Subject: Long-reach 90-degree elbow for our DN100 vacuum lines

We build coating systems and need a rigid 90-degree vacuum elbow fitting with one leg longer than the other, to take the pumping line past equipment beside the pump. We expect to use about 300 a year. Later lines will need the same turn with other long reaches, at short notice.

Each end must mate with an ISO-K DN100 flange. That fixes a 130 mm rim, 12 mm thick, a centering recess 102.2 mm across and 4.5 mm deep, and a claw groove in the back from 115 to 125 mm across, 2 mm deep. From 115 mm outwards, the claws need 30 mm clear behind the flange. Some neighbours are bolted, so the rim must also seat the 3 mm wire ring of a loose bolting collar, half sunk at mid-thickness. We supply seals, rings, clamps and collars.

Measured from where the two axes cross, the long leg's sealing face must lie 350 to 430 mm away and the short leg's no more than 180 mm. The faces must be square to each other within 1 degree. The limit on mass is 4.5 kg.

The line runs down to 1e-8 mbar with atmosphere outside, and carries air, nitrogen and argon. It is baked at 150 °C. We need a molecular conductance of at least 120 litres a second for air, helium leakage under 1e-9 mbar litres a second, and no pockets that bleed gas into the line. With one end clamped, pipework may hang 200 N on the other, in any direction. We open the line several times a year and wipe each fitting through from both ends with alcohol and a cloth.

We understand that you have machining, sheet, tube and welding shops, with outside suppliers for castings, forgings, heat treatment and surface finishing.

The designer's answer:

**What the line asks of the elbow**

The flange faces are settled by the standard. What is left to design is the passage between them, its joints, and the back of each flange. Three loads matter:

- Atmosphere outside: 1 bar of external pressure on every wall.
- Hanging pipe: 200 N at the long end, with the short end clamped. The lever to the short leg's flange joint is √(387.5² + 152.4²) = 416 mm, so the moment is 83 N·m.
- Baking at 150 °C, which favours one metal throughout, so that the joined pieces expand alike.

**1. A 4 inch tube for the conductance**

The path is about 492 mm long. Molecular conductance for air is about 12.1 d³/(L + 4d/3), in centimetres. A 3 inch tube with a 72 mm bore gives 77 litres a second and fails. A 4 inch tube, 101.6 mm outside, gives about 170 at its narrowest nominal bore of 95.6 mm. It also suits the 102.2 mm recess of a DN100 flange.

**2. A smooth bend instead of a mitre**

Two straight tubes cut at 45 degrees would need no bending tools. Their seam would be an ellipse of 102 by 144 mm, which an orbital weld head cannot follow, and the sharp inner corner would catch a wiping cloth. A drawn quarter bend has no joint in the turn.

**3. A separate straight for the long reach**

One tube could form both the bend and the long leg, and would save a weld. But the bend needs 3 mm stock and the straight does not. Carrying 3 mm along the straight adds 273 mm² × 254 mm of steel, or 0.55 kg, and takes the elbow to about 4.4 kg. Every new reach would also need its own bend. With a separate extension, one stocked bend serves all reaches and only a saw length changes.

The extension is 254 mm long. The long leg is then 127 + 254 + 6.5 = 387.5 mm, near the middle of the permitted range.

**4. Fitting the turn into 180 mm**

The centre-line radius is 127 mm, or 1.25 diameters, with a 25.4 mm straight at the short end. That gives 127 + 25.4 + 6.5 = 158.9 mm to the sealing face. A radius of 1.5 diameters would stretch the tube less, but with the same straight it gives 184 mm, which is too long. A shorter straight would bring it within the limit; I accept the tighter bend to keep the leg short.

The straight is there for the claws. Without it, the inside of the curve comes under the claw groove about 26 mm behind the flange, and the claws need 30 mm. With it, they have 51 mm.

**5. Wall thickness through the bend**

The outside of the bend stretches most. Stock of 3 mm thins there to about 3 × 127/177.8 = 2.1 mm, which matches the extension's wall. The thicker stock also resists wrinkling on the inside of this tight radius.

External pressure does not set the wall. The thinnest machined edge is 1.9 mm, and a long tube of that wall buckles at 2E/(1−ν²) × (t/D)³, about 28 bar.

**6. Matching the edges of the butt weld**

The bend and extension meet where the curve ends. Both edges are skimmed to 101.2 mm outside over 2 mm. Stock tube varies by ±0.38 mm, so even the smallest tube cleans up. The bend is bored to 97.4 mm for 5 mm to match the extension's bore, which leaves two square edges of 1.9 mm that fuse without filler.

The bend has no straight at this joint, so the open weld head clamps on the extension. The short end is bored to 97.4 mm along its 25.4 mm straight. Both bored lengths run out into the 95.6 mm bore at 30 degrees a side, so the cloth meets no square ledge there.

**7. Sealing the flanges without trapping gas**

A weld round the back of the flange would leave the socket's crevice open to vacuum. Continuous welds at both front and back would shut gas in, where a helium test cannot find it. The continuous weld therefore goes on the vacuum side, reached through the mouth. Behind the flange there are only six stitches, each 15 mm long, so the crevice stays open to the air.

The 12 mm thickness divides into a 4.5 mm recess, a 2 mm lip and a 5.5 mm socket. The tube bottoms on the lip, which is about as thick as the tube wall, so the two melt evenly. The lip's front edge has a 1.2 mm radius that melts into the weld.

The socket is 102.2 mm across. Stock tube has 0.6 mm of play in it, and 0.2 mm at the top of its tolerance. The bend enters with a 101.2 mm spigot, 6 mm long.

**8. One steel for all four pieces**

Everything is stainless steel 304. It welds to itself, takes the bake, and stays clean after washing and passivation. Aluminium would be lighter, but the mass limit does not call for it, and its softer sealing faces would mark more easily each time the line is opened.

**Making 300 a year**

- **Bend:** annealed tube, drawn over a ball mandrel. The blank is about 606 mm long: 199.5 mm of arc and two diameters of grip at each end. The ends are then sized round, sawn, skimmed and bored.
- **Extension:** sawn from stock tube, faced square and skimmed at the butt end. Each lot's bore is checked at 97.4 ±0.5 mm.
- **Flange, two per elbow:** a ring sawn from hollow bar and turned in two chuckings, with the sealing face last, to Ra 0.8 µm or finer. The claw groove is milled, because our lathe has no face-grooving tool.
- **Bought in:** tube, hollow bar and end caps. The customer supplies seals and clamps.

**Order of assembly**

1. Degrease all pieces.
2. Clamp the bend and extension round and in line, purge with argon, tack, and run the orbital TIG weld. Inspect the root.
3. Push a flange onto each end until the tube bottoms. Clamp both in a right-angle fixture whose plugs line up the bores.
4. Stitch behind the flanges, draw the plugs, then weld all round from inside, at least 1.2 mm deep.
5. Remove heat tint, polish the tubes outside with the sealing faces covered, and passivate.
6. Measure, wash, dry and leak-test. Cap both ends.

**Check against the brief**

| Target | Verdict |
|---|---|
| 300 a year | Met: stock tube and bar, small-lot processes |
| Other reaches at short notice | Met: only the extension's length changes |
| ISO-K DN100 faces, claw and wire grooves | Met: nominal sizes as given |
| 30 mm behind each flange | Met: 51 mm at the bend, more at the extension |
| Long leg 350 to 430 mm | Met: 387.5 mm |
| Short leg up to 180 mm | Met: 158.9 mm |
| Square within 1 degree | To be tested: set by the fixture, measured after welding |
| Mass up to 4.5 kg | Met: bend 1.6 + extension 1.3 + flanges 0.9 = 3.8 kg |
| Atmosphere outside | Met: buckling at about 28 bar |
| 1e-8 mbar | To be tested, with the line's seals |
| Conductance of 120 l/s | Met: about 170 l/s by calculation |
| Leakage under 1e-9 mbar l/s | To be tested on every elbow |
| No gas pockets | Met: the crevices open to the air |
| Air, nitrogen, argon; 150 °C | Met for the steel; the seals set the limit |
| 200 N on the free end | Welds and tube met: 83 N·m over a 1.2 mm weld is 9 MPa, and about 40 MPa in the bend's thinned wall, allowing a factor of 8 for ovalising; 304 yields at about 140 MPa at 150 °C. The claws' hold against tilt and twist is to be worked out, then tested |
| Wiping from both ends | Met as drawn: smooth turn, tapered steps. A trial bend must show that no wrinkle catches the cloth |

**Weak spots, accepted or open**

- The bend is tight. Its outer side stretches by 50.8/127 = 40%, while standards assure only about 35 to 40% for annealed 304 tube, and its inner side may still wrinkle. Both points are open: before release, the tube order must call for more stretch than the bend takes, and a trial bend must come out sound and smooth. After that, the first bend of each lot is inspected.
- The butt weld relies on the bore of stock tube, hence the lot check.
- Only friction at the claws resists rotation, since the elbow can be set at any angle. 200 N across the long end twists the short flange by 200 N × 387.5 mm = 78 N·m. Whether the claws hold that is open: we must ask the customer for their number and clamping force, and work out the grip before release.
- The open crevices can hold wash water, so drying matters.
- The sealing faces stand exposed. The elbow must not be stood on them uncapped.

design.py (build123d, millimetres) builds the pieces and their assembly, and ends with product, the parts list, where each made piece names the folder of its shop programs. Its other words: bodies: what moves as one, the first standing still; joins: how the copies of a body hold; order: each copy with the way it comes from, and how far; stands: false if it is held, hung or bolted down; mounted: what a wall, door or bench holds; part_of: the larger machine; yearly: how many are made in a year; spec: the ratings, loads, sizes and flows of such a product.

FILE: design.py
"""Extended 90-degree high-vacuum elbow: a bend, a straight tube and two ISO-K flanges, welded."""
from build123d import *


# Tube, 4 inch
TUBE_D = 101.6
WALL = 2.1
BORE = TUBE_D - 2 * WALL
BEND_WALL = 3  # before forming, which thins the outside of the bend to WALL
BEND_R = 127  # on the centre line
BEND_ANGLE = 90
TANGENT = 25.4  # straight end that enters the near flange, bored over its length
EXTENSION_L = 254

# Weld ends: both edges of the butt weld are square, and END_D by BORE
END_D = TUBE_D - 0.4  # cleans up stock tube, +-0.38
SEAM_W = 4  # band of the butt weld, half on each piece, drawn before the bead covers it
LAND = 5  # bored length of the bend's butt end
TAPER = 30  # from a bored end into the formed wall, degrees a side
TAPER_L = 5  # at most
SPIGOT_L = 6  # of the bend, in its socket

# Flange: ISO 1609, ISO-K DN100
FLANGE_D = 130
FLANGE_T = 12
RECESS_D = 102.2  # takes the lip of an ISO100 centering ring
RECESS_DEPTH = 4.5
CLAW_OUTER_D = FLANGE_D - 5  # groove in the back for ISO-K claw clamps
CLAW_INNER_D = FLANGE_D - 15
CLAW_DEPTH = 2
WIRE_D = 3  # rim groove for the retaining ring of an ISO-F bolting collar
WIRE_Z = FLANGE_T / 2
SOCKET_D = TUBE_D + 0.6  # takes stock tube, +-0.38, from the back
SOCKET_DEPTH = 5.5  # leaves a weld lip of 2, on which the tube bottoms
LIP_R = 1.2  # crown of the lip that melts into the seal weld
CORNER_R = 0.4  # floors of recess and socket
CHAMFER = 0.5  # of the rim
EDGE_BREAK = 0.3

AXIS_Z = FLANGE_D / 2
STAND_OFF = FLANGE_T - SOCKET_DEPTH  # sealing face to tube end
SHORT_LEG = BEND_R + TANGENT + STAND_OFF
LONG_LEG = BEND_R + EXTENSION_L + STAND_OFF
NEAR_PORT = (0, -SHORT_LEG, AXIS_Z)
FAR_PORT = (LONG_LEG, 0, AXIS_Z)

MATERIAL = "stainless steel 304"


def circles(part, z, *diameters):
    """The circular edges of these diameters at height z."""
    level = part.edges().filter_by(GeomType.CIRCLE).filter_by_position(Axis.Z, z - 0.01, z + 0.01)
    return [edge for edge in level for d in diameters if abs(2 * edge.radius - d) < 0.01]


def make_bend():
    # Between its machined ends the bend is drawn round, with the even wall of its stock
    with BuildPart() as bend:
        with BuildLine():
            lead = Line((0, -BEND_R - TANGENT), (0, -BEND_R))
            arc = JernArc(lead @ 1, lead % 1, BEND_R, -BEND_ANGLE)
        socket_end = Plane(lead @ 0, z_dir=lead % 0)
        butt_end = Plane(arc @ 1, z_dir=-(arc % 1))
        with BuildSketch(socket_end):
            Circle(TUBE_D / 2)
            Circle(TUBE_D / 2 - BEND_WALL, mode=Mode.SUBTRACT)
        sweep()
        for end, bored, skimmed in (socket_end, TANGENT, SPIGOT_L), (butt_end, LAND, SEAM_W / 2):
            # Counterbore and its taper
            with BuildSketch(end.offset(bored)) as floor:
                Circle(BORE / 2)
            extrude(amount=-bored, mode=Mode.SUBTRACT)
            extrude(floor.sketch, amount=TAPER_L, taper=TAPER, mode=Mode.SUBTRACT)
            # Spigot or weld band
            with BuildSketch(end):
                Circle(TUBE_D)
                Circle(END_D / 2, mode=Mode.SUBTRACT)
            extrude(amount=skimmed, mode=Mode.SUBTRACT)
        chamfer(bend.faces().sort_by(Axis.Y)[0].outer_wire().edges(), EDGE_BREAK)
    return bend.part


def make_extension():
    """The butt end lies on z = 0."""
    with BuildPart() as extension:
        with BuildSketch():
            Circle(TUBE_D / 2)
            Circle(BORE / 2, mode=Mode.SUBTRACT)
        extrude(amount=EXTENSION_L)
        with BuildSketch():
            Circle(TUBE_D / 2)
            Circle(END_D / 2, mode=Mode.SUBTRACT)
        extrude(amount=SEAM_W / 2, mode=Mode.SUBTRACT)
        chamfer(circles(extension, EXTENSION_L, TUBE_D), EDGE_BREAK)
    return extension.part


def make_flange():
    """The sealing face lies on z = 0."""
    back = Plane.XY.offset(FLANGE_T)
    with BuildPart() as flange:
        with BuildSketch():
            Circle(FLANGE_D / 2)
            Circle(BORE / 2, mode=Mode.SUBTRACT)
        extrude(amount=FLANGE_T)
        # Centering recess
        with BuildSketch():
            Circle(RECESS_D / 2)
        extrude(amount=RECESS_DEPTH, mode=Mode.SUBTRACT)
        # Tube socket
        with BuildSketch(back):
            Circle(SOCKET_D / 2)
        extrude(amount=-SOCKET_DEPTH, mode=Mode.SUBTRACT)
        # Claw groove
        with BuildSketch(back):
            Circle(CLAW_OUTER_D / 2)
            Circle(CLAW_INNER_D / 2, mode=Mode.SUBTRACT)
        extrude(amount=-CLAW_DEPTH, mode=Mode.SUBTRACT)
        # Rim groove
        with Locations((0, 0, WIRE_Z)):
            Torus(FLANGE_D / 2, WIRE_D / 2, mode=Mode.SUBTRACT)
        fillet(circles(flange, RECESS_DEPTH, BORE), LIP_R)
        fillet(circles(flange, RECESS_DEPTH, RECESS_D) + circles(flange, STAND_OFF, SOCKET_D), CORNER_R)
        chamfer(circles(flange, 0, FLANGE_D) + circles(flange, FLANGE_T, FLANGE_D), CHAMFER)
        chamfer(circles(flange, 0, RECESS_D), EDGE_BREAK)
        chamfer(circles(flange, FLANGE_T, SOCKET_D, CLAW_INNER_D, CLAW_OUTER_D), EDGE_BREAK)
    return flange.part


if __name__ == "__main__":
    bend, extension, flange = make_bend(), make_extension(), make_flange()
    assembly = Compound(children=[
        Location((0, 0, AXIS_Z)) * bend,  # Bend-1
        Location((BEND_R, 0, AXIS_Z), (0, 90, 0)) * extension,  # Extension-1
        Location(NEAR_PORT, (-90, 0, 0)) * flange,  # Flange-1
        Location(FAR_PORT, (0, -90, 0)) * flange,  # Flange-2
    ])

WELDMENT = ["Bend-1", "Extension-1", "Flange-1", "Flange-2"]

product = {
    "name": "Extended 90-degree vacuum elbow, ISO-K DN100",
    "yearly": 300,
    "pieces": {
        "Bend": {"folder": "bend", "material": MATERIAL, "finish": "polished stainless"},
        "Extension": {"folder": "extension", "material": MATERIAL, "finish": "polished stainless"},
        "Flange": {"folder": "flange", "material": MATERIAL, "finish": "stainless"},
    },
    "bodies": {"elbow": WELDMENT},
    "joins": [
        # Tacked in a line-up clamp that is cut to the bend and holds both edges round; then orbital TIG
        # through the whole wall under argon purge, with an open head that clamps on the extension
        ["Bend-1", "Extension-1", "weld"],
        # TIG all round on the vacuum side, 1.2 deep or more, after tacking in a right-angle fixture
        # whose plugs line up the bores; behind, only six stitches 15 long, so that the socket traps no gas.
        # No bead is drawn
        ["Flange-1", "Bend-1", "weld"],
        ["Flange-2", "Extension-1", "weld"],
    ],
    "order": [
        {"put": ["Bend-1"]},
        {"put": ["Extension-1"], "from": [1, 0, 0], "travel": 40},
        {"put": ["Flange-1"], "from": [0, -1, 0], "travel": 40},
        {"put": ["Flange-2"], "from": [1, 0, 0], "travel": 40},
    ],
    # In use it hangs in the line, clawed to a like flange at each end
    "part_of": "high-vacuum pumping line",
    "stands": False,
    "mounted": ["Flange-1", "Flange-2"],
    "spec": {
        "size": [LONG_LEG + FLANGE_D / 2, SHORT_LEG + FLANGE_D / 2, FLANGE_D],
        "grams": 4500,  # at most
        "mates": [
            ["Flange-1", "ISO-K100 flange", NEAR_PORT, [0, -1, 0]],
            ["Flange-2", "ISO-K100 flange", FAR_PORT, [1, 0, 0]],
        ],
        "vacuum": WELDMENT,
        "wetted": WELDMENT,
        "meets": ["air", "N2", "Ar"],
        # Pressure and heat are limited by the FKM rings of the line, which are not supplied
        "mbar": 1e-8,
        "bake_c": 150,
        "range_c": [0, 150],
        "flows": [{"of": "vacuum", "bar": -1, "bore": 95,
                   "in": [0, -SHORT_LEG + FLANGE_T, AXIS_Z], "out": [LONG_LEG - FLANGE_T, 0, AXIS_Z]}],
        "loads": [{"in": "Bend-1", "bar": -1}, {"in": "Extension-1", "bar": -1}],
    },
}
